**Background**

University laboratories that teach soft robotics want a machine they can put in a tank and watch work without electronics. A supplier of teaching equipment needs a soft, bistable, finned swimming robot: heat from the water sets it off, and it rows itself forward by one stroke. The supplier matches each robot to a customer's heated tank and trains the staff who reset it.

**Goals**

- Fire once, by itself, in fresh water of 60 to 70 °C. No battery, motor, electronics or tether.
- Travel at least 70 mm on the one stroke.
- Stay in either of its two states, ready or fired, without being held.
- Be reset by a gloved hand with no more than 5 N of push on the mechanism. Every part in the load path must bear that 5 N.
- Float upright at the surface in water from 20 to 75 °C, with the drive under water, and stay afloat if its skin gets a pinhole.
- Let the laboratory change a tired drive on the bench with hand tools.

**Constraints**

- The customers' tank lanes allow 240 mm of width. With the fins in any position, the robot must stay within 120 mm in length and 45 mm in height.
- Mass no more than 30 g, so that a small store of energy moves it visibly.
- 20 robots a year.
- Cost to make: 500 euros each, with all tooling paid off in the first year.
- The maker is a small plastics and rubber workshop. It has no resin printer, so it can't print hard and soft material in one piece, and its finest milling cutter is 0.794 mm.

**Design reasoning**

**One slow push, one fast stroke**

Heat soaks into plastic over seconds, and fins that creep for seconds give no thrust. So I split the work: a slow actuator pushes a bistable element to its tipping point, and the energy stored there drives the fins. The actuator only has to trip it.

For the actuator I first consider bimetal. A strip 70 mm long and 12 mm wide, about as long as the hull allows, is best at 0.26 mm thick. Over 40 K it then moves about 10 mm free, but after 7 mm of travel it pushes with less than 0.1 N. I need about ten times that. A shape memory polymer does better: squeezed short while hot and cooled in that shape, it keeps the shape until the water warms it again. It is also its own thermometer.

For the bistable element, a snapping arch in nylon is the simplest. With 14 mm of stroke its rise is 7 mm, and the height limit leaves a span of about 40 mm. At 0.8 mm thick, the thinnest wall we sinter, the strain is about 2π² × 0.8 × 7 / 40² = 7 %, too much for repeated use. I choose a truss: stiff bars, with all the bending and stretching left to rubber.

**The truss**

Four bars form two Vs between a central shuttle and two rubber supports, above and below. Each bar is 11.1 mm between hinges and leans 39° forward from its support when fired and 39° back when cocked, so the shuttle travels 14 mm. The two Vs stand 9.4 mm apart and keep the shuttle parallel, so it needs no guideway. At dead centre the bars stand upright and need 11.1 − 8.6 = 2.5 mm more height. The supports give most of it by bulging, and that is the spring.

I estimate that the truss trips at 0.8 N, is cocked with 1.7 N and gives 8 mJ in the snap, all still to be tested. Over four bars and 2.5 mm, 8 mJ means about 1.6 N in each bar. If only a tenth of it reaches a 25 g robot, that is 0.25 m/s.

We can't print rubber and nylon together, so every rubber end is a 1.9 mm bead in a drilled 2.25 mm keyhole, with lips 1.3 mm apart. Our sintered sizes scatter by 0.25 mm, and even lips 1.55 mm apart hold the bead. Epoxy fills the play, because loose beads would take away much of the supports' bulge. The hinge neck is 0.8 mm thick, the narrowest cavity our cutter can make. It bends 78° over 2.7 mm, a surface strain of 0.4 × 1.37 / 2.7 = 20 %. EPDM of 70 Shore A stretches by over 200 % before it breaks, so it bears that, and hot water too.

**The muscle**

Two bowed strips stand between a tail wedge and a front wedge. They are shape memory polyurethane (nearest grade TPU), cast as plate, cross-linked, and rubbery above 55 °C. I buy it to a hot modulus of 8 N/mm². Each strip is 12 mm high and 1.6 mm thick, with 35.55 mm free. As clamped struts the pair pushes with 2 × 4π² × 8 × 4.1 / 35.55² = 2.0 N.

The thickness is bounded on both sides, since force goes with its cube. At 1.2 mm the pair gives 0.86 N, and the truss may need up to 1.1 N. At 2.0 mm it gives 4.0 N, and with the truss's 1.7 N the reset exceeds 5 N. At 1.6 mm the reset takes about 3.7 N plus friction.

Squeezed by 14 mm, the strips bow out about 14 mm to each side. A closed hull would have to be wider than that, so the hull is an open hoop, 12 mm wide. The muscle only pushes: its tip rests in a flared notch on the shuttle, which runs ahead of it in the snap.

**Oars and their stop**

Each fin shaft hangs on the shuttle by a rubber joint and slides through a slot in the hull's side, 9.3 mm further out. The 14 mm of stroke becomes 73° of swing, from 32° forward to 41° back. With a 15 mm lever it would be about 50°. The slot's throat is 3.3 mm wide, and the 2 mm shaft takes up 2 / cos 41° = 2.65 mm of it. The slot's rear wall stops the shaft's socket at full stroke, so no hand can push the truss further.

To reset the robot, fingers press on the blades' inner collars with up to 1.2 N each, friction aside. With the fins square this acts 28 mm outside the throat: 34 N mm on the 2 × 4 mm section, or 13 MPa. The blades are 63 mm long and cupped toward the tail, which also stiffens their 0.8 mm sheet.

**Staying afloat**

The two floaters that flank the hoop carry the slots. Sintered nylon leaks, and a flooded chamber would cost about 2.3 g of lift, roughly all that I expect to spare in hot water. So the middle of each floater is a painted 1 mm skin round poured closed-cell foam.

I want the floaters removable, since they shut the muscle in. Screws would need inserts in thin walls. Instead, each has a toe that enters a pocket in the nose, two pegs that take the thrust, and two hooks that snap over rails inside the hoop. The hooks lift 0.8 mm over 12.4 mm of length at 1.4 mm thick: 1.1 % strain. Soft silicone round toe and pegs takes up the play.

**Made twenty at a time**

There are eleven different rigid shapes. At 2,000 euros for even a simple injection tool, the first year would carry 1,100 euros a robot, more than twice the cost aim. So all of them are sintered in PA12, which needs no tools and weighs about as much as water. The rubber needs two small compression moulds: one for the support with its outer hinges, and one for a hinge that serves four times in the truss and twice at the fin roots. The strips are milled from cast plate, which holds no frozen stress that would shorten them when warmed. Apart from stock, glue and paint, only the foam resin is bought. There are no cables or hoses.

**Putting it together**

The truss is assembled dry. The root joints drop into the shuttle; hinges, bars and supports slide on from the sides. It goes into the shell from the right on the supports' long end beads, and epoxy is wicked into the keyholes with the truss at rest. The muscle slides in the same way. Then come the shafts, the floaters threaded over them nose first and swung in, and last the blades, glued on. To change a muscle, the right floater's hooks are lifted with tweezers, the floater is drawn out along its shaft, and the muscle comes out sideways. The silicone is then renewed.

**Check against the brief**

- Size: met. 210 mm across with the fins square, about 104 mm long with them forward, 36.3 mm high.
- Mass: met on calculated volumes, 25 g.
- No battery, motor, electronics or tether: met.
- Firing at 60 to 70 °C: to be tested. The hot modulus is a purchase requirement, so each muscle must show 1.3 N at 11 mm of squeeze, after a minute at 70 °C, before it is fitted.
- 70 mm of travel: to be tested. How far the robot glides from 0.25 m/s against the drag of its swept blades must be worked out first.
- Two stable states: to be tested on each truss by pushing it both ways. Where the epoxy ends in the keyholes shifts the trip force between about 0.6 and 1.1 N.
- Reset within 5 N: to be tested, as friction comes on top of 3.7 N. With the full 5 N on the shuttle, a swept shaft sees 2.5 × 9.3 / cos² 41° = 41 N mm, or 16 MPa. With the 5 N on the collars and the oars at their stop, it sees 2.5 × 26.3 = 66 N mm, or 26 MPa. Sintered PA12 breaks near 48 MPa when cold but is much weaker at 70 °C, so it isn't shown that the shaft bears this. I need its hot strength, and a thicker shaft if that falls short. The rubber joints are still to be tested at that load.
- Floating from 20 to 75 °C: to be tested. I estimate 2.2 g of reserve at worst, and the fired robot lies a few degrees nose up. The foam covers the pinhole. Whether the robot stays upright with its drive under water has to be calculated from its centres of mass and lift, then tried in the tank.
- Drive changed on the bench: met.
- 500 euros: not costed. Sintering, stock, labour and a twentieth of both moulds have to be added up before release. Sintering without tools, the shared hinge mould and the snap hooks serve it.

One weakness stays open. While the muscle is cold the shuttle can't move aft, and about 1.4 N at a blade's tip breaks the shaft (1.4 × 88 mm on that section is 48 MPa). Renewing an oar means cutting its root joint and drilling out the old bead. The remedy is a thicker shaft in a wider slot, unless the supplier agrees that a warning never to push the fins cold is enough. That is still to be settled.

design.py (build123d, millimetres) builds the pieces and their assembly, and ends with product, the parts list, where each made piece names the folder of its shop programs. Its other words: bodies: what moves as one, the first standing still; joins: how the copies of a body hold; joints: a tree, each at 0 in the pose drawn; after: joints that move first; stops: copies that meet at the end of a range; loops: pins that close a linkage; followers: pushed along until they touch; order: each copy with the way it comes from, and how far; show: about six seconds of the product at work; along: threaded on before the wire is fixed; flexes: a piece that bends as the hinge; pushed: stays until it is moved on; bends: pressed aside as the other moves; in_place: wound, tied or threaded where it sits; limbs: a latch, tab or flap that bends as part of its piece; yearly: how many are made in a year; spec: the ratings, loads, sizes and flows of such a product; turn: leaves its place by turning; drives: what moves each axis; balances: it walks, flies, swims or balances.

FILE: design.py
"""Soft bistable swimming robot: a shape memory muscle pushes a truss over dead centre, and the truss throws two oars back.

Water of 60 to 70 C fires it, once; it has no motor, bearing, cable or board.
Hull and drive are drawn with X forward from the tail, Y to the robot's left and Z up from the centreline.
A fin is drawn with X outward from its root hinge. The robot stands as it is made: fired, with the truss at rest.
"""
import functools
import math
from itertools import accumulate

from build123d import *

# Rubber beads, lids, blades and the muscle's front wedge take a thin, toughened epoxy that bears water at 80 C
GLUE, PLAY, LEAD_IN = 0.05, 0.15, 0.3  # bond line of a butt joint, room a side where a piece is pushed into another, entry chamfer
SCATTER = 0.25  # of a sintered size, either way

# Shell: one egg-shaped hoop with a flat crown and two sloping flanks; its outline as (x, half height)
LENGTH, HALF_HEIGHT = 73.6, 16.8
EGG = [(0, 0), (0.9, 3.8), (2.8, 6.6), (6, 9), (11, 11.1), (18, 12.9), (27, 14.5), (37, 15.8), (46, 16.6), (54, HALF_HEIGHT),
       (60, 16.1), (64, 14.6), (67, 12.4), (69.5, 9.6), (71.5, 6.4), (73, 3), (LENGTH, 0)]
BAND, CROWN, FLANK_DROP, WALL = 12, 7, 1.2, 2.3
TAIL_EXTRA, TAIL_RUN = 1.1, 11  # round the tail, flanks and wall are this much deeper
FRAME_REAR, FRAME_FRONT, FRAME_SEAM, SINK = 43.5, 66.5, 0.3, 0.25  # a seam at each end of the windows' frames
WINDOW_REAR, WINDOW_FRONT, WINDOW, WINDOW_CORNER = 46.5, 64, 8, 0.6
FIELD_WIDTH, FIELD_END = 6, 68.8  # a sunken field ahead of each frame
RAIL_REAR, RAIL_FRONT, RAIL_THICK, RAIL_GAP = 4, 38.5, 1.2, 0.3
SEAT_BACK, SEAT_FRONT, STRUT_FOOT = 4.2, 13, 1.5
PEG_X, PEG_Z, PEG_D, PEG_LENGTH, BOSS_D = 41.2, 12.6, 2, 2.5, 4.2

# The truss is put together dry, in the shell; epoxy is then wicked in at each keyhole's mouth, and fills the play up to the lips.
# Only the beads are primed, so that a run peels off a neck. Should a bond fail, lips and floors still hold the bead
SHORE = 70
NECK, BEAD, HINGE_WIDTH, HINGE_FREE, NECK_FILLET = 0.8, 1.9, 6, 2.7, 0.4  # a neck bends over HINGE_FREE, from lips to lips
KEYHOLE, KEY_WALL, LIP = 2.2, 0.8, 0.45
KEY_DRILL = 2.25  # sizes every sintered keyhole, 0.15 or more over the largest bead
LIP_GAP = NECK + 2 * SCATTER  # as sintered it passes the thickest neck, and stops the smallest bead
BORE = KEYHOLE / 2
SOCKET = BORE + KEY_WALL  # outer radius
LIP_SPREAD = math.degrees(math.asin((LIP_GAP / 2 + LIP) / (BORE + LIP)))
BEAD_AT = HINGE_FREE / 2 + (BORE + LIP) * math.cos(math.radians(LIP_SPREAD))  # from the middle of its hinge

# Truss: two Vs of bars between the shuttle and two rubber supports. It is cocked with 1.7 N, trips at 0.8 N and gives 8 mJ
DEAD_CENTRE, V_PITCH, TRUSS_WIDTH = 54.9, 9.4, HINGE_WIDTH + 2 * KEY_WALL
OFFSET, REACH, INNER_Z = 7, 8.6, 3.4  # a bar's lead and height when fired, and the height of its inner hinge
LEAN = math.degrees(math.atan2(OFFSET, REACH))
BAR, BAR_THICK = math.hypot(OFFSET, REACH), 0.9
STROKE = 14  # the truss's second rest; here the oars meet their stops, so that no hand can cock it further
SHUTTLE_X = DEAD_CENTRE + OFFSET
SPINE, HUB, HUB_HIGH = 2.2, 4.6, 5.7
RIB, RIB_HIGH, RIB_PITCH = 1, HINGE_WIDTH + 2 * KEY_WALL, 2.4
PAD_FLOOR, PAD_DEPTH, PAD_HIGH, PAD_RIM = 6.1, 1.3, 5.4, 0.7  # a flared notch, open from side to side, takes the muscle's tip
SUPPORT_ROOM = 0.5  # at each side of the window and under its front bar, for the support to bulge by 2 mm at dead centre
SUPPORT_WIDTH = WINDOW - 2 * SUPPORT_ROOM
SUPPORT_REAR, SUPPORT_KNEE = (WINDOW_REAR - BORE - LIP, 13.2), (58.5, 13.6)  # x and z of its middle line, from the rear bead
SUPPORT_RADIUS, SUPPORT_BEND, SUPPORT_LUG = 7.5, 50, 2  # it is moulded with its front end curved down under the frame

# Muscle: two bowed strips between two wedges
# Each muscle is tried before it is fitted: squeezed by 11 mm for a minute in water at 70 C, it must still push with 1.3 N
STRIP, MUSCLE_HIGH, MUSCLE_BOW = 1.6, 12, 2.3
HOT_MODULUS = 8  # N/mm2, the rubbery modulus that the plate is bought to; the cross-links keep it while the muscle is held hot
MUSCLE_REAR, MUSCLE_FRONT = 5.2, SHUTTLE_X - PAD_FLOOR - GLUE
MUSCLE_X = (MUSCLE_REAR + MUSCLE_FRONT) / 2
WEDGE_SLOPE, WEDGE_TIP, WEDGE_WIDTH, WEDGE_WALL = 4.6, 1.6, TRUSS_WIDTH, 0.9
PLATE_AT, PLATE_THICK, PLATE_HIGH = WEDGE_SLOPE - WEDGE_WALL, 2.6, 15  # a plate on the tail wedge runs in a groove across the shell
KEY_D, KEY_DEPTH, KEY_FILLET, KEY_WEB, KEY_PLAY = 2.2, 2.9, 1.5, 0.8, 0.1
STRIP_Y = KEY_WEB / 2 + KEY_PLAY
STRIP_FREE = MUSCLE_FRONT - MUSCLE_REAR - 2 * (WEDGE_SLOPE + KEY_DEPTH)
KEY_X, KEY_Y = STRIP_FREE / 2 + KEY_DEPTH - KEY_D / 2 - KEY_PLAY, STRIP_Y + KEY_D / 2
BUCKLING = 2 * 4 * math.pi**2 * HOT_MODULUS * (MUSCLE_HIGH * STRIP**3 / 12) / STRIP_FREE**2  # N, two clamped struts
TRIP_FORCE, COCKED_FORCE = 0.9 * BUCKLING, BUCKLING

# Floaters: rows of (x, half height at the inner face, half width of the robot)
FLOATER = [(9, 8.7, 7.1), (14, 10.4, 9.3), (22, 12.2, 11.8), (31, 13.7, 13.7), (40, 14.7, 15), (48, 15.2, 15.6),
           (54, 15.2, 15.7), (59, 14.7, 15.2), (63, 13.3, 14), (66, 11.4, 12.2), (68.5, 9, 10.1)]
FLOATER_FACE = BAND / 2 + GLUE
FLOATER_ARC = 68  # a section is an ellipse, cut off at the inner face this many degrees above and below its widest line
FORK_HALF, FORK_INNER, FORK_OUTER, FORK_KNEE = 6.5, 37, 30.5, 12.5
GAP_REAR, GAP_OPEN, GAP_KNEE, GAP_Z, GAP = 47, 54, 59.5, 13.2, 0.8  # a slit beside each frame, which tapers to a point at its rear
# Nose cap: rows of (z, half width at its rear edge, x and y of its crease, x at the seam)
CAP_REAR, CAP_HALF, CAP_CAMBER, CAP_EDGE, SEAM = 65.3, 10.7, 0.035, 0.5, 0.6
CAP = [(0, 13.7, 73, 7, 75.6), (4, 13.3, 72.3, 7, 74.8), (8, 11.9, 70.2, 6.9, 72.8), (CAP_HALF, 10.2, 68, 6.8, 70.8)]
# Each floater is a 1 mm skin round closed-cell foam, which a pinhole can't flood. 2.2 g of lift are to spare in hot water
CHAMBER_REAR, CHAMBER_FRONT, SKIN = 30, 56, 1
LID_X, LID_Z, LID_LENGTH, LID_HIGH, LID_THICK, LID_LEDGE, LID_CORNER = 49.5, 9.1, 12, 5.6, 0.9, 0.8, 1.5
GUIDE_REAR, GUIDE_FRONT, GUIDE_PLAY = 41, 66.3, 0.5  # a raised track on each floater keeps the muscle's tip on the shuttle
# A floater goes on nose first: a toe under its cap enters a pocket in the shell's nose, its tail is swung in, and two hooks snap over the
# rails. The oar's pivot lies midway between toe and hooks. Tweezers in the far fork lift the barbs, to change the muscle
# Toe and pegs are bedded in soft silicone, which keeps the seated floater from shaking and tears when it is prised off
SLACK = 2 * SCATTER  # behind toe and barbs, so that they catch whatever the scatter of floater and shell
TOE_THICK, TOE_HIGH, TOE_DEPTH, SWING_IN = 1.5, 5, 1.2, 6
HOOK_X, HOOK_WIDTH, HOOK_THICK = (34, 28), 4, 1.4  # upper and lower on the left, the other way round on the right
HOOK_Z = MUSCLE_HIGH / 2 + RAIL_GAP + RAIL_THICK + SCATTER  # a hook's underside
BARB, BARB_LAND, BARB_IN = 0.8, 0.5, 35  # the depth of its square catch, its crest, and the slope of its lead-in
RECESS, RECESS_TOP = 1.4, 10.7  # in each floater's inner face, for the roots of its own hooks and the tips of the other's
RECESS_REAR, RECESS_FRONT = min(HOOK_X) - HOOK_WIDTH / 2 - SLACK, max(HOOK_X) + HOOK_WIDTH / 2 + SLACK

# Fins
SWEEP, ROOT_X, ROOT_Y, PIVOT_Y = 41, -0.2, 4.2, 13.5  # the root lies ROOT_X from the shuttle's middle
LEVER = PIVOT_Y - ROOT_Y
PIVOT_X = SHUTTLE_X + ROOT_X - LEVER * math.tan(math.radians(SWEEP))
FORWARD = math.degrees(math.atan2(PIVOT_X - (SHUTTLE_X + ROOT_X - STROKE), LEVER))
SHAFT_THICK, SHAFT_HIGH, SHAFT_END, SHAFT_EDGE = 2, 4, 93, 0.4
SHAFT_BLEND = 6  # the shaft's socket tapers into it up to here
# Pivot slot: flared both ways from its throat; its outer mouth as (y, rear x, front x, height)
THROAT, SLOT_PLAY, SLOT_KNEE, SLOT_FRONT = 3.3, 0.3, 8.5, 65.6
SLOT_MOUTH = (16.5, 48, 57.7, 5.8)
BLADE_ROOT, BLADE_TIP, BLADE_TOP, BLADE_BOTTOM, TIP_ROUND, BLADE_CORNER = 37.3, 100.7, 14, -19.5, 1, 0.6
BLADE_THICK = 0.8  # the thinnest wall that sinters
CUP = [(BLADE_ROOT - 1, 27, 0), (BLADE_TIP + 1, 32, -3)]  # the cup at root and tip: (x, radius, z of its centre)
CUP_HALF = 21
CUP_FALL = 0.4  # the cup curves back toward the shaft's upper edge; it stands this far out, to keep a full wall over the groove
BLADE_BACK = [(BLADE_ROOT, 1.8), (69, 10), (BLADE_TIP - TIP_ROUND, BLADE_TOP)]
CUT_OUT = [(BLADE_ROOT, -4.4), (44.7, -10.5), (47.8, BLADE_BOTTOM)]
SPINE_HIGH, SPINE_LIP, COLLAR_LENGTH, COLLAR_WALL, COLLAR_EDGE, OUTER_COLLAR = 6.2, 1, 4.5, 0.9, 0.5, 77


def egg(inset=0.0):
    """The shell's side outline, set in from the crown."""
    points = [Vector(x, z) for x, z in EGG] + [Vector(x, -z) for x, z in EGG[-2:0:-1]]
    runs = [0, *accumulate((b - a).length for a, b in zip(points, points[1:] + points[:1]))]
    crown = Edge.make_spline(points, periodic=True, parameters=runs)
    extra = TAIL_EXTRA * min(inset / FLANK_DROP, 1)
    points = [p + crown.tangent_at(p).cross(Vector(0, 0, inset)) + Vector(extra * max(1 - p.X / TAIL_RUN, 0), 0) for p in points]
    return Face(Wire([Edge.make_spline(points, periodic=True, parameters=runs)]))


def slab(outline, width):
    """A side outline drawn out across the body, about the centre plane."""
    with BuildPart() as part:
        extrude(Plane.XZ * outline, amount=width / 2, both=True)
    return part.part


def zone(x0, x1, width=2 * BAND, z0=-2 * HALF_HEIGHT, z1=2 * HALF_HEIGHT):
    """A length of the body, between two cross planes."""
    return Solid.make_box(x1 - x0, width, z1 - z0, Plane((x0, -width / 2, z0)))


@functools.cache
def envelope(grow=0.0):
    """The hoop's outside, filled."""
    flanks = ((-BAND / 2 - grow, FLANK_DROP), (-CROWN / 2, 0), (CROWN / 2, 0), (BAND / 2 + grow, FLANK_DROP))
    with BuildPart() as part:
        loft([Plane.XZ.offset(y) * egg(drop - grow) for y, drop in flanks], ruled=True)
    return part.part


def wedge_outline():
    """A muscle wedge from the side, with its tip at the origin."""
    side = [(0, WEDGE_TIP / 2), (WEDGE_SLOPE, MUSCLE_HIGH / 2), (WEDGE_SLOPE + KEY_DEPTH, MUSCLE_HIGH / 2)]
    with BuildSketch() as outline:
        Polygon(*[(x, -z) for x, z in side], *side[::-1], align=None)
    return outline.sketch


def keyhole(flare):
    """The seat of a rubber bead at the origin, open toward Y between two round lips."""
    with BuildSketch() as outline:
        with BuildLine():
            CenterArc((0, 0), BORE, 90 + LIP_SPREAD, 360 - 2 * LIP_SPREAD)
            for way in (1, -1):
                out = Vector(0, 1).rotate(Axis.Z, way * LIP_SPREAD)
                ThreePointArc(out * BORE, out * (BORE + LIP) + out.rotate(Axis.Z, -way * 90) * LIP, out * (BORE + 2 * LIP))
                Line(out * (BORE + 2 * LIP), out * flare)
            CenterArc((0, 0), flare, 90 - LIP_SPREAD, 2 * LIP_SPREAD)
        make_face()
    return outline.sketch


def bead_seat(entry, floor=HINGE_WIDTH / 2, flare=SOCKET + LEAD_IN):
    """The room for a bead along Z: it comes in by a countersink at Z = entry, and stops at Z = -floor."""
    with BuildPart() as part:
        with BuildSketch(Plane.XY.offset(-floor)):
            add(keyhole(flare))
        extrude(amount=floor + entry + KEY_WALL)
        with Locations((0, 0, entry)):
            Cone(BORE - LEAD_IN / 2, BORE + 2.5 * LEAD_IN, 3 * LEAD_IN)
    return part.part


def support_line():
    """The middle line of the upper support from the side, from bead to bead."""
    with BuildLine() as line:
        flat = Line(SUPPORT_REAR, SUPPORT_KNEE)
        bend = JernArc(flat @ 1, flat % 1, SUPPORT_RADIUS, -SUPPORT_BEND)
        PolarLine(bend @ 1, SUPPORT_LUG, direction=bend % 1)
    return line.wire()


def support_room(play):
    """The room for both supports, from the side."""
    with BuildSketch() as outline:
        trace(support_line(), line_width=NECK + 2 * play)
        mirror(about=Plane.XZ)
    return outline.sketch


def side_place(x, z, lean, way=1):
    """A place in a side view, its Y leaning aft from upright; way -1 gives its like in the lower half."""
    return Location((x, way * z), 90 - way * (90 - lean))


def shell_seats():
    """The keyholes for the supports' end beads, all entered from the right."""
    line = support_line()
    return [Plane.XZ.location * side_place(end.X, end.Y, math.degrees(math.atan2(-toward.X, toward.Y)), way)
            for end, toward in ((line @ 0, line % 0), (line @ 1, -(line % 1))) for way in (1, -1)]


def make_shell():
    within, line = egg(WALL - 0.5), support_line()
    rear, front = line @ 0, line @ 1
    rail, anchor = MUSCLE_HIGH / 2 + RAIL_GAP, rear.Y - SOCKET
    with BuildSketch() as rails:  # a rail along the muscle, and its strut
        Polygon((RAIL_REAR, rail), (RAIL_FRONT, rail), (FRAME_REAR, anchor), (FRAME_REAR, HALF_HEIGHT), (FRAME_REAR - STRUT_FOOT, HALF_HEIGHT),
                (FRAME_REAR - STRUT_FOOT, anchor), (RAIL_FRONT - RAIL_THICK / 2, rail + RAIL_THICK), (SEAT_FRONT, rail + RAIL_THICK),
                (SEAT_FRONT, HALF_HEIGHT), (RAIL_REAR, HALF_HEIGHT), align=None)
        mirror(about=Plane.XZ)
        with Locations((SEAT_BACK, 0)):  # a bridge across the tail, for the V seat of the muscle
            Rectangle(MUSCLE_REAR + WEDGE_SLOPE - SEAT_BACK, 2 * rail + RAIL_THICK, align=(Align.MIN, Align.CENTER))
        add(within, mode=Mode.INTERSECT)
    with BuildSketch() as seat:  # the tail wedge slides in from the side, and a groove for its plate keeps it from coming forward
        add(Pos(MUSCLE_REAR, 0) * wedge_outline())
        with Locations((MUSCLE_REAR + PLATE_AT, 0)):
            Rectangle(PLATE_THICK, PLATE_HIGH, align=(Align.MIN, Align.CENTER))
        offset(amount=PLAY, kind=Kind.INTERSECTION)
    with BuildSketch() as bosses:  # for the floaters' pegs and the supports' beads
        with Locations((PEG_X, PEG_Z)):
            Circle(BOSS_D / 2)
        Polygon((PEG_X, anchor), (rear.X, anchor), (WINDOW_REAR, rear.Y), (WINDOW_REAR, HALF_HEIGHT), (PEG_X, HALF_HEIGHT), align=None)
        with Locations(rear, front):
            Circle(SOCKET)
        mirror(about=Plane.XZ)
        add(within, mode=Mode.INTERSECT)
    with BuildPart() as seams:
        add([zone(x - FRAME_SEAM / 2, x + FRAME_SEAM / 2) for x in (FRAME_REAR, FRAME_FRONT)])
        add(zone(FRAME_FRONT, FIELD_END, FIELD_WIDTH))
        add(envelope(-SINK), mode=Mode.SUBTRACT)
    with BuildPart() as part:
        add(envelope())
        add(slab(egg(WALL), 2 * BAND), mode=Mode.SUBTRACT)
        add(seams.part, mode=Mode.SUBTRACT)
        with BuildSketch():
            with Locations(((WINDOW_REAR + WINDOW_FRONT) / 2, 0)):
                RectangleRounded(WINDOW_FRONT - WINDOW_REAR, WINDOW, WINDOW_CORNER)
        extrude(amount=2 * HALF_HEIGHT, both=True, mode=Mode.SUBTRACT)
        add(slab(support_room(LEAD_IN), 2 * BAND), mode=Mode.SUBTRACT)  # the supports pass under the side rails as the truss goes in
        add(slab(support_room(SUPPORT_ROOM), WINDOW) & zone(WINDOW_FRONT - WINDOW_CORNER, LENGTH), mode=Mode.SUBTRACT)
        add(slab(rails.sketch, WINDOW))
        add(slab(bosses.sketch, BAND))
        add(slab(seat.sketch, 2 * BAND), mode=Mode.SUBTRACT)
        with Locations(*shell_seats()):  # each bore runs through; its lips end in a shoulder for the support's left edge
            add(bead_seat(BAND / 2, SUPPORT_WIDTH / 2, SOCKET + PLAY), mode=Mode.SUBTRACT)
            Cylinder(BORE, 2 * BAND, mode=Mode.SUBTRACT)
        with Locations(*[Plane((PEG_X, side * BAND / 2, z), z_dir=(0, side, 0)) for side in (1, -1) for z in (PEG_Z, -PEG_Z)]):
            CounterSinkHole(PEG_D / 2 + SCATTER, PEG_D / 2 + SCATTER + LEAD_IN, BAND, 90)  # for the floaters' pegs
        pocket = zone(CAP_REAR, LENGTH + 1, SEAM + 2 * (TOE_THICK + SLACK - GLUE), -TOE_HIGH / 2 - SLACK, TOE_HIGH / 2 + SLACK)
        add(pocket - slab(egg(TOE_DEPTH + SCATTER), BAND), mode=Mode.SUBTRACT)  # for the floaters' toes
    return part.part


def support_outline(hinges):
    """The upper support from the side: a strip between two beads, and under it the necks and beads of its outer hinges."""
    line = support_line()
    with BuildSketch() as outline:
        trace(line, line_width=NECK)
        with Locations(line @ 0, line @ 1):
            Circle(BEAD / 2)
        for x in hinges:
            place = side_place(x, INNER_Z + REACH, LEAN) * Pos(0, -BEAD_AT)
            top = line.intersect(place * Edge.make_line((0, 0), (0, BAR)))[0]
            with Locations(place):
                Circle(BEAD / 2)
                Rectangle(NECK, (Vector(top) - place.position).length, align=(Align.CENTER, Align.MIN))
        offset(amount=NECK_FILLET)  # out and back in: this rounds every inside corner
        offset(amount=-NECK_FILLET)
    return outline.sketch


def make_truss_support():
    """Support and outer hinges are one moulding, which sets the hinges' pitch and the spring's length.

    Its end beads are as long as the shell is wide: they lead it into the keyholes, and the floaters shut them in from both sides.
    """
    line = support_line()
    with BuildPart() as part:
        with Locations(Plane.XZ):
            with Locations(line @ 0, line @ 1):
                Cylinder(BEAD / 2, BAND)
        chamfer(part.edges().filter_by(GeomType.CIRCLE), LEAD_IN)
        extrude(Plane.XZ * support_outline([]), amount=SUPPORT_WIDTH / 2, both=True)
        extrude(Plane.XZ * support_outline([DEAD_CENTRE - V_PITCH / 2, DEAD_CENTRE + V_PITCH / 2]), amount=HINGE_WIDTH / 2, both=True)
    return part.part


def make_truss_hinge():
    """Two beads on a neck that bends about Z. Its 2.7 mm between the lips take a swing of 78 degrees at a strain under 25%."""
    with BuildPart() as part:
        with BuildSketch() as outline:
            Rectangle(NECK, 2 * BEAD_AT)
            with Locations((0, BEAD_AT), (0, -BEAD_AT)):
                Circle(BEAD / 2)
            fillet(outline.vertices().filter_by_position(Axis.X, -NECK, NECK), NECK_FILLET)
        extrude(amount=HINGE_WIDTH / 2, both=True)
    return part.part


def make_root_joint():
    """The same moulding as a truss hinge"""
    with BuildPart() as part:
        add(make_truss_hinge())
    return part.part


def bar_seats():
    """A bar's keyholes open to opposite sides, so that it is shut in between its two beads, and fits either end first."""
    return [Pos(0, BEAD_AT) * Rot(X=180), Pos(0, BAR - BEAD_AT)]


def make_truss_bar():
    """Along Y, from the inner hinge at the origin to the outer one."""
    with BuildPart() as part:
        with Locations((0, BAR / 2)):
            Box(BAR_THICK, BAR - 2 * BEAD_AT, TRUSS_WIDTH)
        with Locations(*bar_seats()):
            Cylinder(SOCKET, TRUSS_WIDTH)
            add(bead_seat(TRUSS_WIDTH / 2), mode=Mode.SUBTRACT)
    return part.part


def hinge_places():
    """Where the inner hinges lie on the shuttle.

    The lower pair is the upper turned over: from support to support each piece stands on a keyhole's floor, so none can leave sideways.
    """
    return [Rot(X=turn) * Plane.XZ.location * side_place(x, INNER_Z, LEAN) for turn in (0, 180) for x in (-V_PITCH / 2, V_PITCH / 2)]


def fin_place(side):
    """Where a fin's root hinge lies on the shuttle; side is 1 on the left and -1 on the right."""
    return Location((ROOT_X, side * ROOT_Y, 0), (0, 0, side * (90 + SWEEP)))


def shuttle_seats():
    """The keyholes for the truss hinges, and those for the root joints."""
    return [place * Pos(0, -BEAD_AT) for place in hinge_places()], [fin_place(side) * Location((-BEAD_AT, 0), -90) for side in (1, -1)]


def make_shuttle():
    sockets, roots = shuttle_seats()
    mouth = -PAD_FLOOR - PAD_DEPTH
    pad = [(-V_PITCH / 2, SPINE / 2), (mouth + PAD_RIM, PAD_HIGH / 2), (mouth, PAD_HIGH / 2), (mouth, PAD_HIGH / 2 - PAD_RIM + LEAD_IN),
           (-PAD_FLOOR, WEDGE_TIP / 2)]
    with BuildPart() as boss:  # its rims are bevelled for the front bars, which sink toward them at dead centre
        Cylinder(SOCKET, HUB_HIGH)
        chamfer(boss.edges().filter_by(GeomType.CIRCLE), KEY_WALL - LEAD_IN)
    with BuildPart() as part:
        with BuildSketch(Plane.XZ):
            Rectangle(V_PITCH + SOCKET, SPINE)
            Rectangle(HUB, HUB_HIGH)
            Polygon(*pad, *[(x, -z) for x, z in pad[::-1]], align=None)
        extrude(amount=TRUSS_WIDTH / 2, both=True)
        with BuildSketch(Plane.XZ):
            with GridLocations(RIB_PITCH, 0, 2, 1):
                SlotOverall(RIB_HIGH, RIB, rotation=90)
        extrude(amount=HINGE_WIDTH / 2, both=True)
        with Locations(*sockets):
            Cylinder(SOCKET, TRUSS_WIDTH)
        with Locations(*sockets):
            add(bead_seat(TRUSS_WIDTH / 2), mode=Mode.SUBTRACT)
        with Locations(*roots):  # the root joints drop in from above, and stand on the front rib
            add(boss.part)
            add(bead_seat(RIB_HIGH / 2, flare=SOCKET + KEY_WALL), mode=Mode.SUBTRACT)
    return part.part


def strip_end():
    """The rear end of the left strip from above: a bead at the origin, and a flat as far as the wedge's face."""
    with BuildSketch() as outline:
        Circle(KEY_D / 2)
        with Locations((0, -KEY_D / 2)):
            Rectangle(KEY_X - STRIP_FREE / 2, STRIP, align=Align.MIN)
        fillet(outline.vertices().sort_by(Axis.Y).filter_by_position(Axis.X, KEY_PLAY, KEY_D / 2)[-1], KEY_FILLET)
    return outline.sketch


def strip_outline():
    """The left strip from above, about the middle of the muscle: two ends, and between them a bow of tangent arcs."""
    free = STRIP_FREE / 2
    radius, turn = (free**2 + MUSCLE_BOW**2) / (4 * MUSCLE_BOW), 2 * math.degrees(math.atan2(MUSCLE_BOW, free))
    with BuildSketch() as outline:
        with BuildLine():
            for out in (STRIP / 2, -STRIP / 2):
                rise = JernArc((-free, STRIP_Y + STRIP / 2 + out), (1, 0), radius - out, turn)
                crest = JernArc(rise @ 1, rise % 1, radius + out, -2 * turn)
                JernArc(crest @ 1, crest % 1, radius - out, turn)
            for x in (-free, free):
                Line((x, STRIP_Y), (x, STRIP_Y + STRIP))
        make_face()
        end = Pos(-KEY_X, KEY_Y) * strip_end()
        add([end, mirror(end, Plane.YZ, mode=Mode.PRIVATE)])
    return outline.sketch


def make_muscle_strip():
    """Squeezed short when hot and then cooled, it keeps that deep bow until it is warmed again."""
    with BuildPart() as part:
        extrude(strip_outline(), amount=MUSCLE_HIGH / 2, both=True)
    return part.part


def strip_keyholes():
    """The room in a wedge for the ends of both strips, open at the top."""
    with BuildPart() as part:
        with BuildSketch(Plane.XY.offset(-MUSCLE_HIGH / 2)):
            add(Pos(MUSCLE_X - KEY_X - MUSCLE_REAR, KEY_Y) * strip_end())
            offset(amount=KEY_PLAY)
            mirror(about=Plane.XZ)
        extrude(amount=PLATE_HIGH)
    return part.part


def make_muscle_wedge():
    base = WEDGE_SLOPE - WEDGE_WALL
    with BuildPart() as part:
        extrude(Plane.XZ * wedge_outline(), amount=WEDGE_WIDTH / 2, both=True)
        chamfer(part.edges().filter_by(Axis.Y, reverse=True).filter_by_position(Axis.X, 0, base), LEAD_IN)
        with BuildSketch(Plane.XZ):
            Polygon((WEDGE_TIP, 0), (base, WEDGE_TIP - base), (base, base - WEDGE_TIP), align=None)
        extrude(amount=WEDGE_WIDTH, both=True, mode=Mode.SUBTRACT)
        add(strip_keyholes(), mode=Mode.SUBTRACT)
    return part.part


def make_tail_wedge():
    """A muscle wedge with a plate as wide as the shell: the shell's groove holds it fore and aft, the floaters from side to side."""
    with BuildPart() as part:
        with Locations((PLATE_AT, 0, 0)):
            Box(PLATE_THICK, BAND - PLAY, PLATE_HIGH, align=(Align.MIN, Align.CENTER, Align.CENTER))
        chamfer(part.edges().filter_by(Axis.Y, reverse=True), LEAD_IN)
        add(strip_keyholes(), mode=Mode.SUBTRACT)
        add(make_muscle_wedge())
    return part.part


@functools.cache
def pod(inset=0.0):
    """The left floater's smooth body, or with an inset the room inside its skin."""
    cut, sections = math.radians(FLOATER_ARC), []
    for x, high, wide in FLOATER:
        depth, rise = (wide - FLOATER_FACE) / (1 - math.cos(cut)), high / math.sin(cut)
        arc = [(x, wide - depth + (depth - inset) * math.cos(cut * k / 4), (rise - inset) * math.sin(cut * k / 4)) for k in range(-4, 5)]
        sections.append(Wire([Edge.make_spline(arc, parameters=list(range(9))), Edge.make_line(arc[-1], arc[0])]))
    return Solid.make_loft(sections)


def nose_cap():
    """The left half of the cap over the nose, filled."""
    sections = []
    for z, wide, x, y, tip in [(-row[0], *row[1:]) for row in CAP[:0:-1]] + CAP:
        rear, crease, seam, corner = Vector(CAP_REAR, wide, z), Vector(x, y, z), Vector(tip, SEAM / 2, z), Vector(CAP_REAR, SEAM / 2, z)
        arcs = [Edge.make_three_point_arc(a, (a + b) / 2 + (b - a).cross(Vector(0, 0, -CAP_CAMBER)), b) for a, b in ((rear, crease), (crease, seam))]
        section = Face(Wire([*arcs, Edge.make_line(seam, corner), Edge.make_line(corner, rear)]))
        sections.append(section.fillet_2d(CAP_EDGE, [section.vertices().sort_by(Axis.Y)[-1]]).outer_wire())
    cap = Solid.make_loft(sections)
    rim = [edge for edge in cap.edges() if edge.center().X > CAP_REAR + 0.1 and abs(edge.center().Z) > CAP_HALF - 0.1 and edge.center().Y > SEAM]
    return cap.fillet(CAP_EDGE, rim)


def lid_outline(grow=0.0):
    with BuildSketch() as outline:
        RectangleRounded(LID_LENGTH + 2 * grow, LID_HIGH + 2 * grow, LID_CORNER + grow)
    return outline.sketch


def lid_rooms(grow, start, depth):
    """The outlines of both lids, from start behind the left floater's inner face."""
    with BuildPart() as part:
        with BuildSketch(Plane.XZ.offset(-FLOATER_FACE - start)):
            with Locations((LID_X, LID_Z), (LID_X, -LID_Z)):
                add(lid_outline(grow))
        extrude(amount=-depth)
    return part.part


def fork(grow=0.0):
    """The notch in a floater's tail that clears the bowed muscle and lets the water in."""
    with BuildPart() as part:
        with BuildSketch():
            Polygon((0, 0), (FORK_INNER, 0), (FORK_INNER, FLOATER_FACE), (FORK_OUTER, FORK_KNEE), (FORK_OUTER, 2 * BAND), (0, 2 * BAND), align=None)
            if grow:
                offset(amount=grow, kind=Kind.INTERSECTION)
        extrude(amount=FORK_HALF + grow, both=True)
    return part.part


def pivot_slot(grow=0.0):
    """The left oar's slot. Its rear wall is the stop: the shaft's socket meets it when the shuttle has come back by STROKE."""
    rear, front = Vector(PIVOT_X - THROAT / 2, PIVOT_Y), Vector(PIVOT_X + THROAT / 2, PIVOT_Y)
    socket = Vector(SHUTTLE_X + ROOT_X - STROKE, ROOT_Y) + Vector(0, BEAD_AT).rotate(Axis.Z, -FORWARD)
    wall = (socket - rear).rotate(Axis.Z, -math.degrees(math.asin(SOCKET / (socket - rear).length)))
    flare = Vector(SLOT_FRONT, ROOT_Y) - front
    rows = [(y, rear.X + wall.X * (y - PIVOT_Y) / wall.Y, front.X + flare.X * (y - PIVOT_Y) / flare.Y, high + 2 * SLOT_PLAY)
            for y, high in ((ROOT_Y, TRUSS_WIDTH), (SLOT_KNEE, TRUSS_WIDTH), (PIVOT_Y, SHAFT_HIGH))]
    with BuildPart() as part:
        for y, x0, x1, high in [*rows, SLOT_MOUTH]:
            with BuildSketch(Plane.XZ.offset(-y)):
                with Locations(((x0 + x1) / 2, 0)):
                    Rectangle(x1 - x0 + 3 * grow, high + 2.2 * grow)  # the walls slant
        loft(ruled=True)
    return part.part


@functools.cache
def chamber():
    """The room inside the left floater's skin, up to its lids."""
    with BuildPart() as part:
        with Locations((CHAMBER_REAR, FLOATER_FACE + SKIN, 0)):
            Box(CHAMBER_FRONT - CHAMBER_REAR, BAND, 2 * (GAP_Z - SKIN), align=(Align.MIN, Align.MIN, Align.CENTER))
        add(pod(SKIN), mode=Mode.INTERSECT)
        add(fork(SKIN), mode=Mode.SUBTRACT)
        add(pivot_slot(SKIN), mode=Mode.SUBTRACT)
        add(zone(RECESS_REAR, RECESS_FRONT + SKIN, 2 * (FLOATER_FACE + RECESS + SKIN)), mode=Mode.SUBTRACT)  # the skin behind the hooks
        add(zone(LID_X - LID_LENGTH / 2 - SKIN, CHAMBER_FRONT, 2 * (FLOATER_FACE + LID_THICK + SKIN)), mode=Mode.SUBTRACT)  # and round the lids
        add(lid_rooms(-LID_LEDGE, LID_THICK + GLUE, SKIN + GLUE))
    return part.part


def make_floater_foam():
    """Poured in by one opening until it rises from the other, and trimmed flush with the ledges"""
    with BuildPart() as part:
        add(chamber())
    return part.part


@functools.cache
def floater():
    """The left floater without its hooks."""
    inner_face, beyond, guide = Plane.XZ.offset(-FLOATER_FACE), 2 * BAND, WEDGE_WIDTH / 2 + GUIDE_PLAY
    with BuildPart() as peg:
        Cylinder(PEG_D / 2, PEG_LENGTH, align=(Align.CENTER, Align.CENTER, Align.MIN))
        chamfer(peg.edges().sort_by(Axis.Z)[-1], LEAD_IN)
    with BuildPart() as toe:
        with Locations((CAP_REAR, SEAM / 2, 0)):
            Box(BAND, TOE_THICK, TOE_HIGH, align=(Align.MIN, Align.MIN, Align.CENTER))
        add(slab(egg(TOE_DEPTH), BAND), mode=Mode.SUBTRACT)
    with BuildPart() as slit:
        with BuildSketch(inner_face):
            Polygon((GAP_REAR, GAP_Z), (GAP_KNEE, GAP_Z), (CAP_REAR, CAP_HALF), (CAP_REAR, beyond), (GAP_REAR, beyond), align=None)
            mirror(about=Plane.XZ)
        extrude(amount=-GAP)
        with BuildSketch():
            Polygon((GAP_REAR, FLOATER_FACE), (GAP_OPEN, FLOATER_FACE + GAP), (GAP_REAR, FLOATER_FACE + GAP), align=None)
        extrude(amount=beyond, both=True, mode=Mode.SUBTRACT)
    with BuildPart() as part:
        add(pod())
        add(nose_cap())
        add((envelope(PLAY) & zone(CAP_REAR - 1, LENGTH + 1)) - toe.part, mode=Mode.SUBTRACT)
        with BuildSketch():
            Polygon((FORK_INNER, FLOATER_FACE), (GUIDE_REAR, guide), (GUIDE_FRONT, guide), (GUIDE_FRONT + SKIN, FLOATER_FACE + SKIN),
                    (FORK_INNER, FLOATER_FACE + SKIN), align=None)
        extrude(amount=MUSCLE_HIGH / 2, both=True)
        add(fork(), mode=Mode.SUBTRACT)
        add(zone(RECESS_REAR, RECESS_FRONT, 2 * (FLOATER_FACE + RECESS), -RECESS_TOP, RECESS_TOP), mode=Mode.SUBTRACT)
        add(pivot_slot(), mode=Mode.SUBTRACT)
        add(slit.part, mode=Mode.SUBTRACT)
        add(lid_rooms(PLAY, 0, LID_THICK + GLUE), mode=Mode.SUBTRACT)
        add(chamber(), mode=Mode.SUBTRACT)
        with Locations(*[inner_face * Pos(PEG_X, z) for z in (PEG_Z, -PEG_Z)]):
            add(peg.part)
    return part.part


def hooks():
    """The left floater's hooks. Each reaches across a rail, and is bent by 1.1% as its barb passes: 5 N put a floater on.

    The catches are square. Hot, wet and without the silicone, the pair holds 11 N, or 5 N with the lowest barbs; cocking pulls with 1.9 N.
    """
    root, catch, crest, top = FLOATER_FACE + RECESS, GLUE - WINDOW / 2 - SLACK, HOOK_Z - SCATTER - BARB, HOOK_Z + HOOK_THICK
    tip = catch - BARB_LAND - (HOOK_Z + SCATTER - crest) / math.tan(math.radians(BARB_IN))
    side = [(root, HOOK_Z), (catch, HOOK_Z), (catch, crest), (catch - BARB_LAND, crest), (tip, HOOK_Z + SCATTER),
            (tip, top - LEAD_IN), (tip + LEAD_IN, top), (root, top)]
    with BuildPart() as part:
        for x, way in zip(HOOK_X, (1, -1)):
            with BuildSketch(Plane.YZ.offset(x)):
                Polygon(*[(y, way * z) for y, z in side], align=None)
            extrude(amount=HOOK_WIDTH / 2, both=True)
    return part.part


def make_left_floater():
    with BuildPart() as part:
        add(floater())
        add(hooks())
    return part.part


def make_right_floater():
    with BuildPart() as part:
        add(mirror(floater(), Plane.XZ, mode=Mode.PRIVATE))
        add(Rot(X=180) * hooks())
    return part.part


def make_chamber_lid():
    """Closes a floater once the powder is out and the foam is in"""
    with BuildPart() as part:
        extrude(Plane.XZ * lid_outline(), amount=LID_THICK / 2, both=True)
    return part.part


def shaft_seat():
    """A shaft's keyhole, entered from below."""
    return Pos(BEAD_AT, 0, 0) * Rot(Z=90) * Rot(Y=180)


def make_fin_shaft():
    """Its socket comes down over the root joint's bead, and the slot's roof keeps it there. Nowhere is it weaker than its plain 2 x 4 section."""
    high = HINGE_WIDTH + KEY_WALL
    with BuildPart() as part:
        with BuildSketch(Plane.YZ.offset(SHAFT_BLEND)):
            RectangleRounded(SHAFT_THICK, SHAFT_HIGH, SHAFT_EDGE)
        extrude(amount=SHAFT_END - SHAFT_BLEND)
        chamfer(part.edges().group_by(Axis.X)[-1], LEAD_IN)
        with BuildSketch(Plane.YZ.offset(SHAFT_BLEND)):
            RectangleRounded(SHAFT_THICK, SHAFT_HIGH, SHAFT_EDGE)
        with BuildSketch(Plane.YZ.offset(BEAD_AT + BORE)):
            with Locations((0, KEY_WALL / 2)):
                RectangleRounded(2 * SOCKET - KEY_WALL, high, SHAFT_EDGE)
        loft(ruled=True)
        with Locations((BEAD_AT, 0, KEY_WALL / 2)):
            Cylinder(SOCKET, high)
        with Locations(shaft_seat()):
            add(bead_seat(HINGE_WIDTH / 2), mode=Mode.SUBTRACT)
    return part.part


def make_right_blade():
    """Y is forward: the blade is cupped toward the tail, and the shaft lies in a grooved spine in the cup."""
    groove = SHAFT_THICK / 2 + PLAY
    face = groove + BLADE_THICK + CUP_FALL
    embed = face - BLADE_THICK + 0.2  # spine and outer collar start inside the blade
    with BuildPart() as part:
        for x, radius, z in CUP:
            with BuildSketch(Plane.YZ.offset(x)):
                with BuildLine():
                    span = math.degrees(math.asin(CUP_HALF / radius))
                    arcs = [CenterArc((face - radius, z), r, -span, 2 * span) for r in (radius, radius - BLADE_THICK)]
                    for end in (0, 1):
                        Line(arcs[0] @ end, arcs[1] @ end)
                make_face()
        loft(ruled=True)
        with BuildSketch(Plane.XZ) as outline:
            with BuildLine():
                heel = (BLADE_TIP - TIP_ROUND, BLADE_BOTTOM)
                ThreePointArc(*BLADE_BACK)
                ThreePointArc(BLADE_BACK[-1], (BLADE_TIP, (BLADE_TOP + BLADE_BOTTOM) / 2), heel)
                Line(heel, CUT_OUT[-1])
                ThreePointArc(*CUT_OUT)
                Line(CUT_OUT[0], BLADE_BACK[0])
            make_face()
            fillet(outline.vertices().group_by(Axis.X)[-1], BLADE_CORNER)
        extrude(amount=CUP_HALF, both=True, mode=Mode.INTERSECT)
        with Locations((BLADE_ROOT, embed, 0)):
            Box(SHAFT_END + COLLAR_WALL - BLADE_ROOT, embed - groove + SPINE_LIP, SPINE_HIGH, align=(Align.MIN, Align.MAX, Align.CENTER))
        for x, front in ((BLADE_ROOT, groove + COLLAR_WALL), (OUTER_COLLAR, embed)):  # the root collar rises above the blade, with a wall of its own
            with BuildSketch(Plane.YZ.offset(x)) as collar:
                with Locations((front, 0)):
                    Rectangle(front + groove + COLLAR_WALL, SPINE_HIGH, align=(Align.MAX, Align.CENTER))
                fillet(collar.vertices().group_by(Axis.X)[0], COLLAR_EDGE)
            extrude(amount=COLLAR_LENGTH)
        with Locations((SHAFT_END + GLUE, 0, 0)):  # the shaft's tip stops on the end of the groove
            Box(SHAFT_END, 2 * groove, SHAFT_HIGH + 2 * PLAY, align=(Align.MAX, Align.CENTER, Align.CENTER), mode=Mode.SUBTRACT)
    return part.part


def make_left_blade():
    with BuildPart() as part:
        add(mirror(make_right_blade(), Plane.XZ, mode=Mode.PRIVATE))
    return part.part

# The nose points to -y. The lower support, the right strip and the right foam are the upper and the left, turned over.
HOME = Location((0, LENGTH / 2, -BLADE_BOTTOM), (0, 0, -90))
HALVES = [HOME, HOME * Rot(X=180)]
SHUTTLE = HOME * Pos(SHUTTLE_X, 0, 0)
FINS = [SHUTTLE * fin_place(side) for side in (1, -1)]
INNER = [SHUTTLE * place for place in hinge_places()]

if __name__ == "__main__":
    support, hinge, bar, strip = make_truss_support(), make_truss_hinge(), make_truss_bar(), make_muscle_strip()
    foam, lid, root_joint, shaft = make_floater_foam(), make_chamber_lid(), make_root_joint(), make_fin_shaft()
    assembly = Compound(children=[
        HOME * make_shell(),  # Shell-1
        *[half * support for half in HALVES],  # Truss support
        SHUTTLE * make_shuttle(),  # Shuttle-1
        *[place * hinge for place in INNER],  # Truss hinge
        *[place * bar for place in INNER],  # Truss bar
        *[half * Pos(MUSCLE_X, 0, 0) * strip for half in HALVES],  # Muscle strip
        HOME * Pos(MUSCLE_REAR, 0, 0) * make_tail_wedge(),  # Tail wedge-1
        HOME * Pos(MUSCLE_FRONT, 0, 0) * Rot(Z=180) * make_muscle_wedge(),  # Muscle wedge-1
        HOME * make_left_floater(),  # Left floater-1
        HOME * make_right_floater(),  # Right floater-1
        *[half * foam for half in HALVES],  # Floater foam
        *[half * Pos(LID_X, FLOATER_FACE + LID_THICK / 2, z) * lid for half in HALVES for z in (LID_Z, -LID_Z)],  # Chamber lid
        *[place * Rot(Z=-90) * root_joint for place in FINS],  # Root joint
        *[place * shaft for place in FINS],  # Fin shaft
        FINS[0] * make_left_blade(),  # Left blade-1
        FINS[1] * make_right_blade(),  # Right blade-1
    ])


def at(place, x=0, y=0, z=0):
    """A point of a placed piece, in the product's frame."""
    return list((place * Pos(x, y, z)).position)


def along(place, x=0, y=0, z=0):
    """A direction of a placed piece, in the product's frame."""
    return [b - a for a, b in zip(at(place), at(place, x, y, z))]


def piece(name, material, finish, **more):
    return {name: {"folder": name.lower().replace(" ", "_"), "material": material, "finish": finish, **more}}


WHITE, THIN_WHITE, BLACK = "#eceae4 plastic", "#c9cfcd plastic", "black rubber"
AFT, LEFT, RIGHT, UP = [0, 1, 0], [1, 0, 0], [-1, 0, 0], [0, 0, 1]
SIDES = [(1, "left", 1), (2, "right", -1)]
CORNERS = [(1, "upper rear"), (2, "upper front"), (3, "lower rear"), (4, "lower front")]
APEX_Y = STRIP_Y + STRIP / 2 + MUSCLE_BOW
STRIP_SWING = math.ceil(math.degrees(math.acos((KEY_X - STROKE / 2) / math.hypot(KEY_X, APEX_Y - KEY_Y)) - math.atan2(APEX_Y - KEY_Y, KEY_X)))
# Each end of a support swings about the window's edge and carries an outer hinge: (root x, root z, reach to x, sense)
LUG_ROOT = support_line() @ 1 - support_line() % 1 * SUPPORT_LUG
FLAPS = [(WINDOW_REAR, SUPPORT_REAR[1], DEAD_CENTRE - V_PITCH / 8, -1), (LUG_ROOT.X, LUG_ROOT.Y, DEAD_CENTRE + V_PITCH / 8, 1)]

product = {
    "name": "Soft bistable finned swimming robot",
    "yearly": 20,
    "balances": True,
    "pieces": {
        **piece("Shell", "PA12", WHITE),
        **piece("Truss support", "rubber EPDM", BLACK),
        **piece("Truss hinge", "rubber EPDM", BLACK),
        **piece("Truss bar", "PA12", WHITE),
        **piece("Shuttle", "PA12", WHITE),
        **piece("Muscle strip", "TPU", WHITE),
        **piece("Muscle wedge", "PA12", WHITE),
        **piece("Tail wedge", "PA12", WHITE),
        **piece("Left floater", "PA12", WHITE),
        **piece("Right floater", "PA12", WHITE),
        "Floater foam": {"bought": "two-part polyurethane foam resin, rigid, closed-cell, 100 kg/m3, for 100 C",
                         "material": "polyurethane foam resin", "finish": "#e6dcb4 plastic", "grams": 0.23},
        **piece("Chamber lid", "PA12", WHITE),
        **piece("Root joint", "rubber EPDM", BLACK, folder="truss_hinge"),
        **piece("Fin shaft", "PA12", WHITE),
        **piece("Left blade", "PA12", THIN_WHITE),
        **piece("Right blade", "PA12", THIN_WHITE),
    },
    "bodies": {
        "hull": ["Shell-1"],
        "muscle tip": ["Muscle wedge-1"],
        **{f"{side} strip": [f"Muscle strip-{k}"] for k, side, _ in SIDES},
        "shuttle": ["Shuttle-1"],
        **{f"{corner} bar": [f"Truss bar-{k}", f"Truss hinge-{k}"] for k, corner in CORNERS},
        **{f"{side} fin": [f"Fin shaft-{k}", f"{side.title()} blade-1", f"Root joint-{k}"] for k, side, _ in SIDES},
    },
    # With the right floater unsnapped and drawn out along its shaft, the muscle slides out sideways
    "joins": [
        *[[f"Truss support-{k}", "Shell-1", "glue"] for k in (1, 2)],
        *[[f"Truss hinge-{k}", held, "glue"] for k, _ in CORNERS for held in ("Shuttle-1", f"Truss bar-{k}")],
        *[join for k, side, _ in SIDES for join in (
            [f"Muscle strip-{k}", "Muscle wedge-1", "glue"],
            [f"Chamber lid-{2 * k - 1}", f"{side.title()} floater-1", "glue"],
            [f"Chamber lid-{2 * k}", f"{side.title()} floater-1", "glue"],
            [f"{side.title()} floater-1", "Shell-1", "glue"],  # the silicone round toe and pegs
            [f"{side.title()} floater-1", "Shell-1", "snap"],
            [f"Root joint-{k}", "Shuttle-1", "glue"],
            [f"Root joint-{k}", f"Fin shaft-{k}", "glue"],
            [f"{side.title()} blade-1", f"Fin shaft-{k}", "glue"])],
    ],
    # The muscle's tip runs between the rails and the floaters' tracks. The shuttle has no guideway: it hangs on its four bars
    "joints": [
        {"name": "muscle", "type": "slide", "on": "hull", "moves": "muscle tip", "at": at(HOME, MUSCLE_FRONT), "axis": AFT, "range": [0, STROKE]},
        {"name": "shuttle", "type": "slide", "on": "hull", "moves": "shuttle", "at": at(SHUTTLE), "axis": AFT, "range": [0, STROKE],
         "after": {"muscle": STROKE}},
        *[{"name": f"{side} fin", "type": "hinge", "on": "shuttle", "moves": f"{side} fin", "at": at(place), "axis": [0, 0, -sign],
           "range": [0, SWEEP + FORWARD], "flexes": f"Root joint-{k}"} for (k, side, sign), place in zip(SIDES, FINS)],
        *[{"name": f"{corner} bar", "type": "hinge", "on": "shuttle", "moves": f"{corner} bar", "at": at(place), "axis": along(place, z=-1),
           "range": [0, 2 * LEAN], "flexes": f"Truss hinge-{k}"} for (k, corner), place in zip(CORNERS, INNER)],
        *[{"name": f"{side} strip", "type": "hinge", "on": "muscle tip", "moves": f"{side} strip", "at": at(half, MUSCLE_X + KEY_X, KEY_Y),
           "axis": along(half, z=-1), "range": [0, STRIP_SWING], "flexes": f"Muscle strip-{k}"} for (k, side, _), half in zip(SIDES, HALVES)],
    ],
    "stops": [{"joint": "shuttle", "at": STROKE, "between": [f"Fin shaft-{k}", f"{side.title()} floater-1"]} for k, side, _ in SIDES],
    # Strips and supports bend along their whole length and the supports stretch
    "limbs": [
        *[{"name": f"{side} bow", "of": f"Muscle strip-{k}", "box": [[-STRIP_FREE, 0, -MUSCLE_HIGH], [0, BAND, MUSCLE_HIGH]],
           "at": at(half, MUSCLE_X, APEX_Y), "axis": along(half, z=1), "range": [0, 2 * STRIP_SWING]} for (k, side, _), half in zip(SIDES, HALVES)],
        *[{"name": f"{corner} support", "of": f"Truss support-{(k + 1) // 2}", "box": [[min(x, to), -BAND, INNER_Z], [max(x, to), BAND, HALF_HEIGHT]],
           "at": at(HALVES[k > 2], x, 0, z), "axis": along(HALVES[k > 2], y=sense), "range": [0, 45]}
          for (k, corner), (x, z, to, sense) in zip(CORNERS, 2 * FLAPS)],
    ],
    "loops": [
        *[{"between": [f"{side} fin", "hull"], "type": "slot", "at": at(HOME, PIVOT_X, sign * PIVOT_Y), "axis": UP, "along": along(place, x=1)}
          for (_, side, sign), place in zip(SIDES, FINS)],
        # The supports' outer beads are bonded in the bars like the others, and the strips' rear beads lie captive in the tail wedge.
        *[{"between": [f"{corner} bar", f"{corner} support"], "at": at(place, y=BAR), "axis": LEFT} for (_, corner), place in zip(CORNERS, INNER)],
        *[{"between": [f"{side} bow", "hull"], "at": at(half, MUSCLE_X - KEY_X, KEY_Y), "axis": UP} for (_, side, _), half in zip(SIDES, HALVES)],
    ],
    "bends": [[f"{corner} support", f"Truss bar-{k}"] for k, corner in CORNERS],  # a bar bends the neck of its outer hinge aside
    # The muscle pushes the shuttle only over dead centre; from there the supports throw it
    "followers": [{"joint": "shuttle", "between": ["Shuttle-1", "Muscle wedge-1"], "pushed": True}],
    # The drive is the two strips between these wedges. It only pushes; while it is hot, a hand on the fins' collars squeezes it back
    "drives": [{"joint": "muscle", "by": ["Tail wedge-1", "Muscle wedge-1"],
                "rated": round(TRIP_FORCE, 1), "peak": round(COCKED_FORCE, 1), "speed": 0.5}],
    "order": [
        {"group": "truss", "steps": [
            {"put": ["Shuttle-1"]},
            {"put": ["Root joint-1", "Root joint-2"], "from": UP, "travel": 10},
            *[step for k, side in ((1, RIGHT), (2, LEFT)) for step in (
                {"put": [f"Truss hinge-{2 * k - 1}", f"Truss hinge-{2 * k}"], "from": side, "travel": 10},
                {"put": [f"Truss bar-{2 * k - 1}", f"Truss bar-{2 * k}"], "from": side, "travel": 10},
                {"put": [f"Truss support-{k}"], "from": side, "travel": 10})]]},
        {"group": "muscle", "steps": [
            {"put": ["Tail wedge-1"]},
            {"put": ["Muscle strip-1"], "from": UP, "travel": 16},
            {"put": ["Muscle strip-2"], "from": UP, "travel": 16},
            {"put": ["Muscle wedge-1"], "from": UP, "travel": 16}]},
        *[{"group": f"{side} pod", "steps": [
            {"put": [f"{side.title()} floater-1"]},
            {"put": [f"Floater foam-{k}"], "in_place": "poured"},
            {"put": [f"Chamber lid-{2 * k - 1}", f"Chamber lid-{2 * k}"], "from": [-sign, 0, 0], "travel": 15}]} for k, side, sign in SIDES],
        {"put": ["Shell-1"]},
        {"put": ["@truss"], "from": RIGHT, "travel": 15},
        {"put": ["@muscle"], "from": RIGHT, "travel": 15},
        *[{"put": [f"Fin shaft-{k}"], "path": [[0, 0, 7], [15 * sign, 0, 0]]} for k, _, sign in SIDES],
        # A floater is threaded over its shaft, drawn aft onto its toe and swung in; the shaft gives way on its root joint
        *[step for (k, side, sign), place in zip(SIDES, FINS) for step in (
            {"put": [f"@{side} pod"], "turn": {"at": at(HOME, LENGTH, sign * SEAM / 2), "axis": [0, 0, -sign], "angle": SWING_IN},
             "path": [[0, -TOE_DEPTH - PLAY, 0], [15 * sign, 0, 0]]},
            {"put": [f"{side.title()} blade-1"], "from": along(place, x=1), "travel": 65})],
    ],
    "show": [
        {"move": {"muscle": STROKE, "shuttle": STROKE}, "seconds": 1.6},  # the hot muscle is squeezed short and the truss is cocked
        {"move": {"muscle": OFFSET, "shuttle": OFFSET}, "seconds": 2.6, "steady": True},  # hot water: the muscle pushes the truss to dead centre
        {"move": {"shuttle": 0}, "seconds": 0.5},  # the truss snaps, and the fins strike
        {"move": {"muscle": 0}, "seconds": 1.3},  # the muscle follows
    ],
    "spec": {"grams": 25,
             "loads": [{"on": "Shuttle-1", "newtons": 5, "way": AFT, "at": at(SHUTTLE)},  # cocking truss and muscle together
                       *[{"on": f"Fin shaft-{k}", "newtons": 1.2, "way": along(place, y=-sign), "at": at(place, BLADE_ROOT)}
                         for (k, _, sign), place in zip(SIDES, FINS)]]},  # the same, by a finger on each collar
}
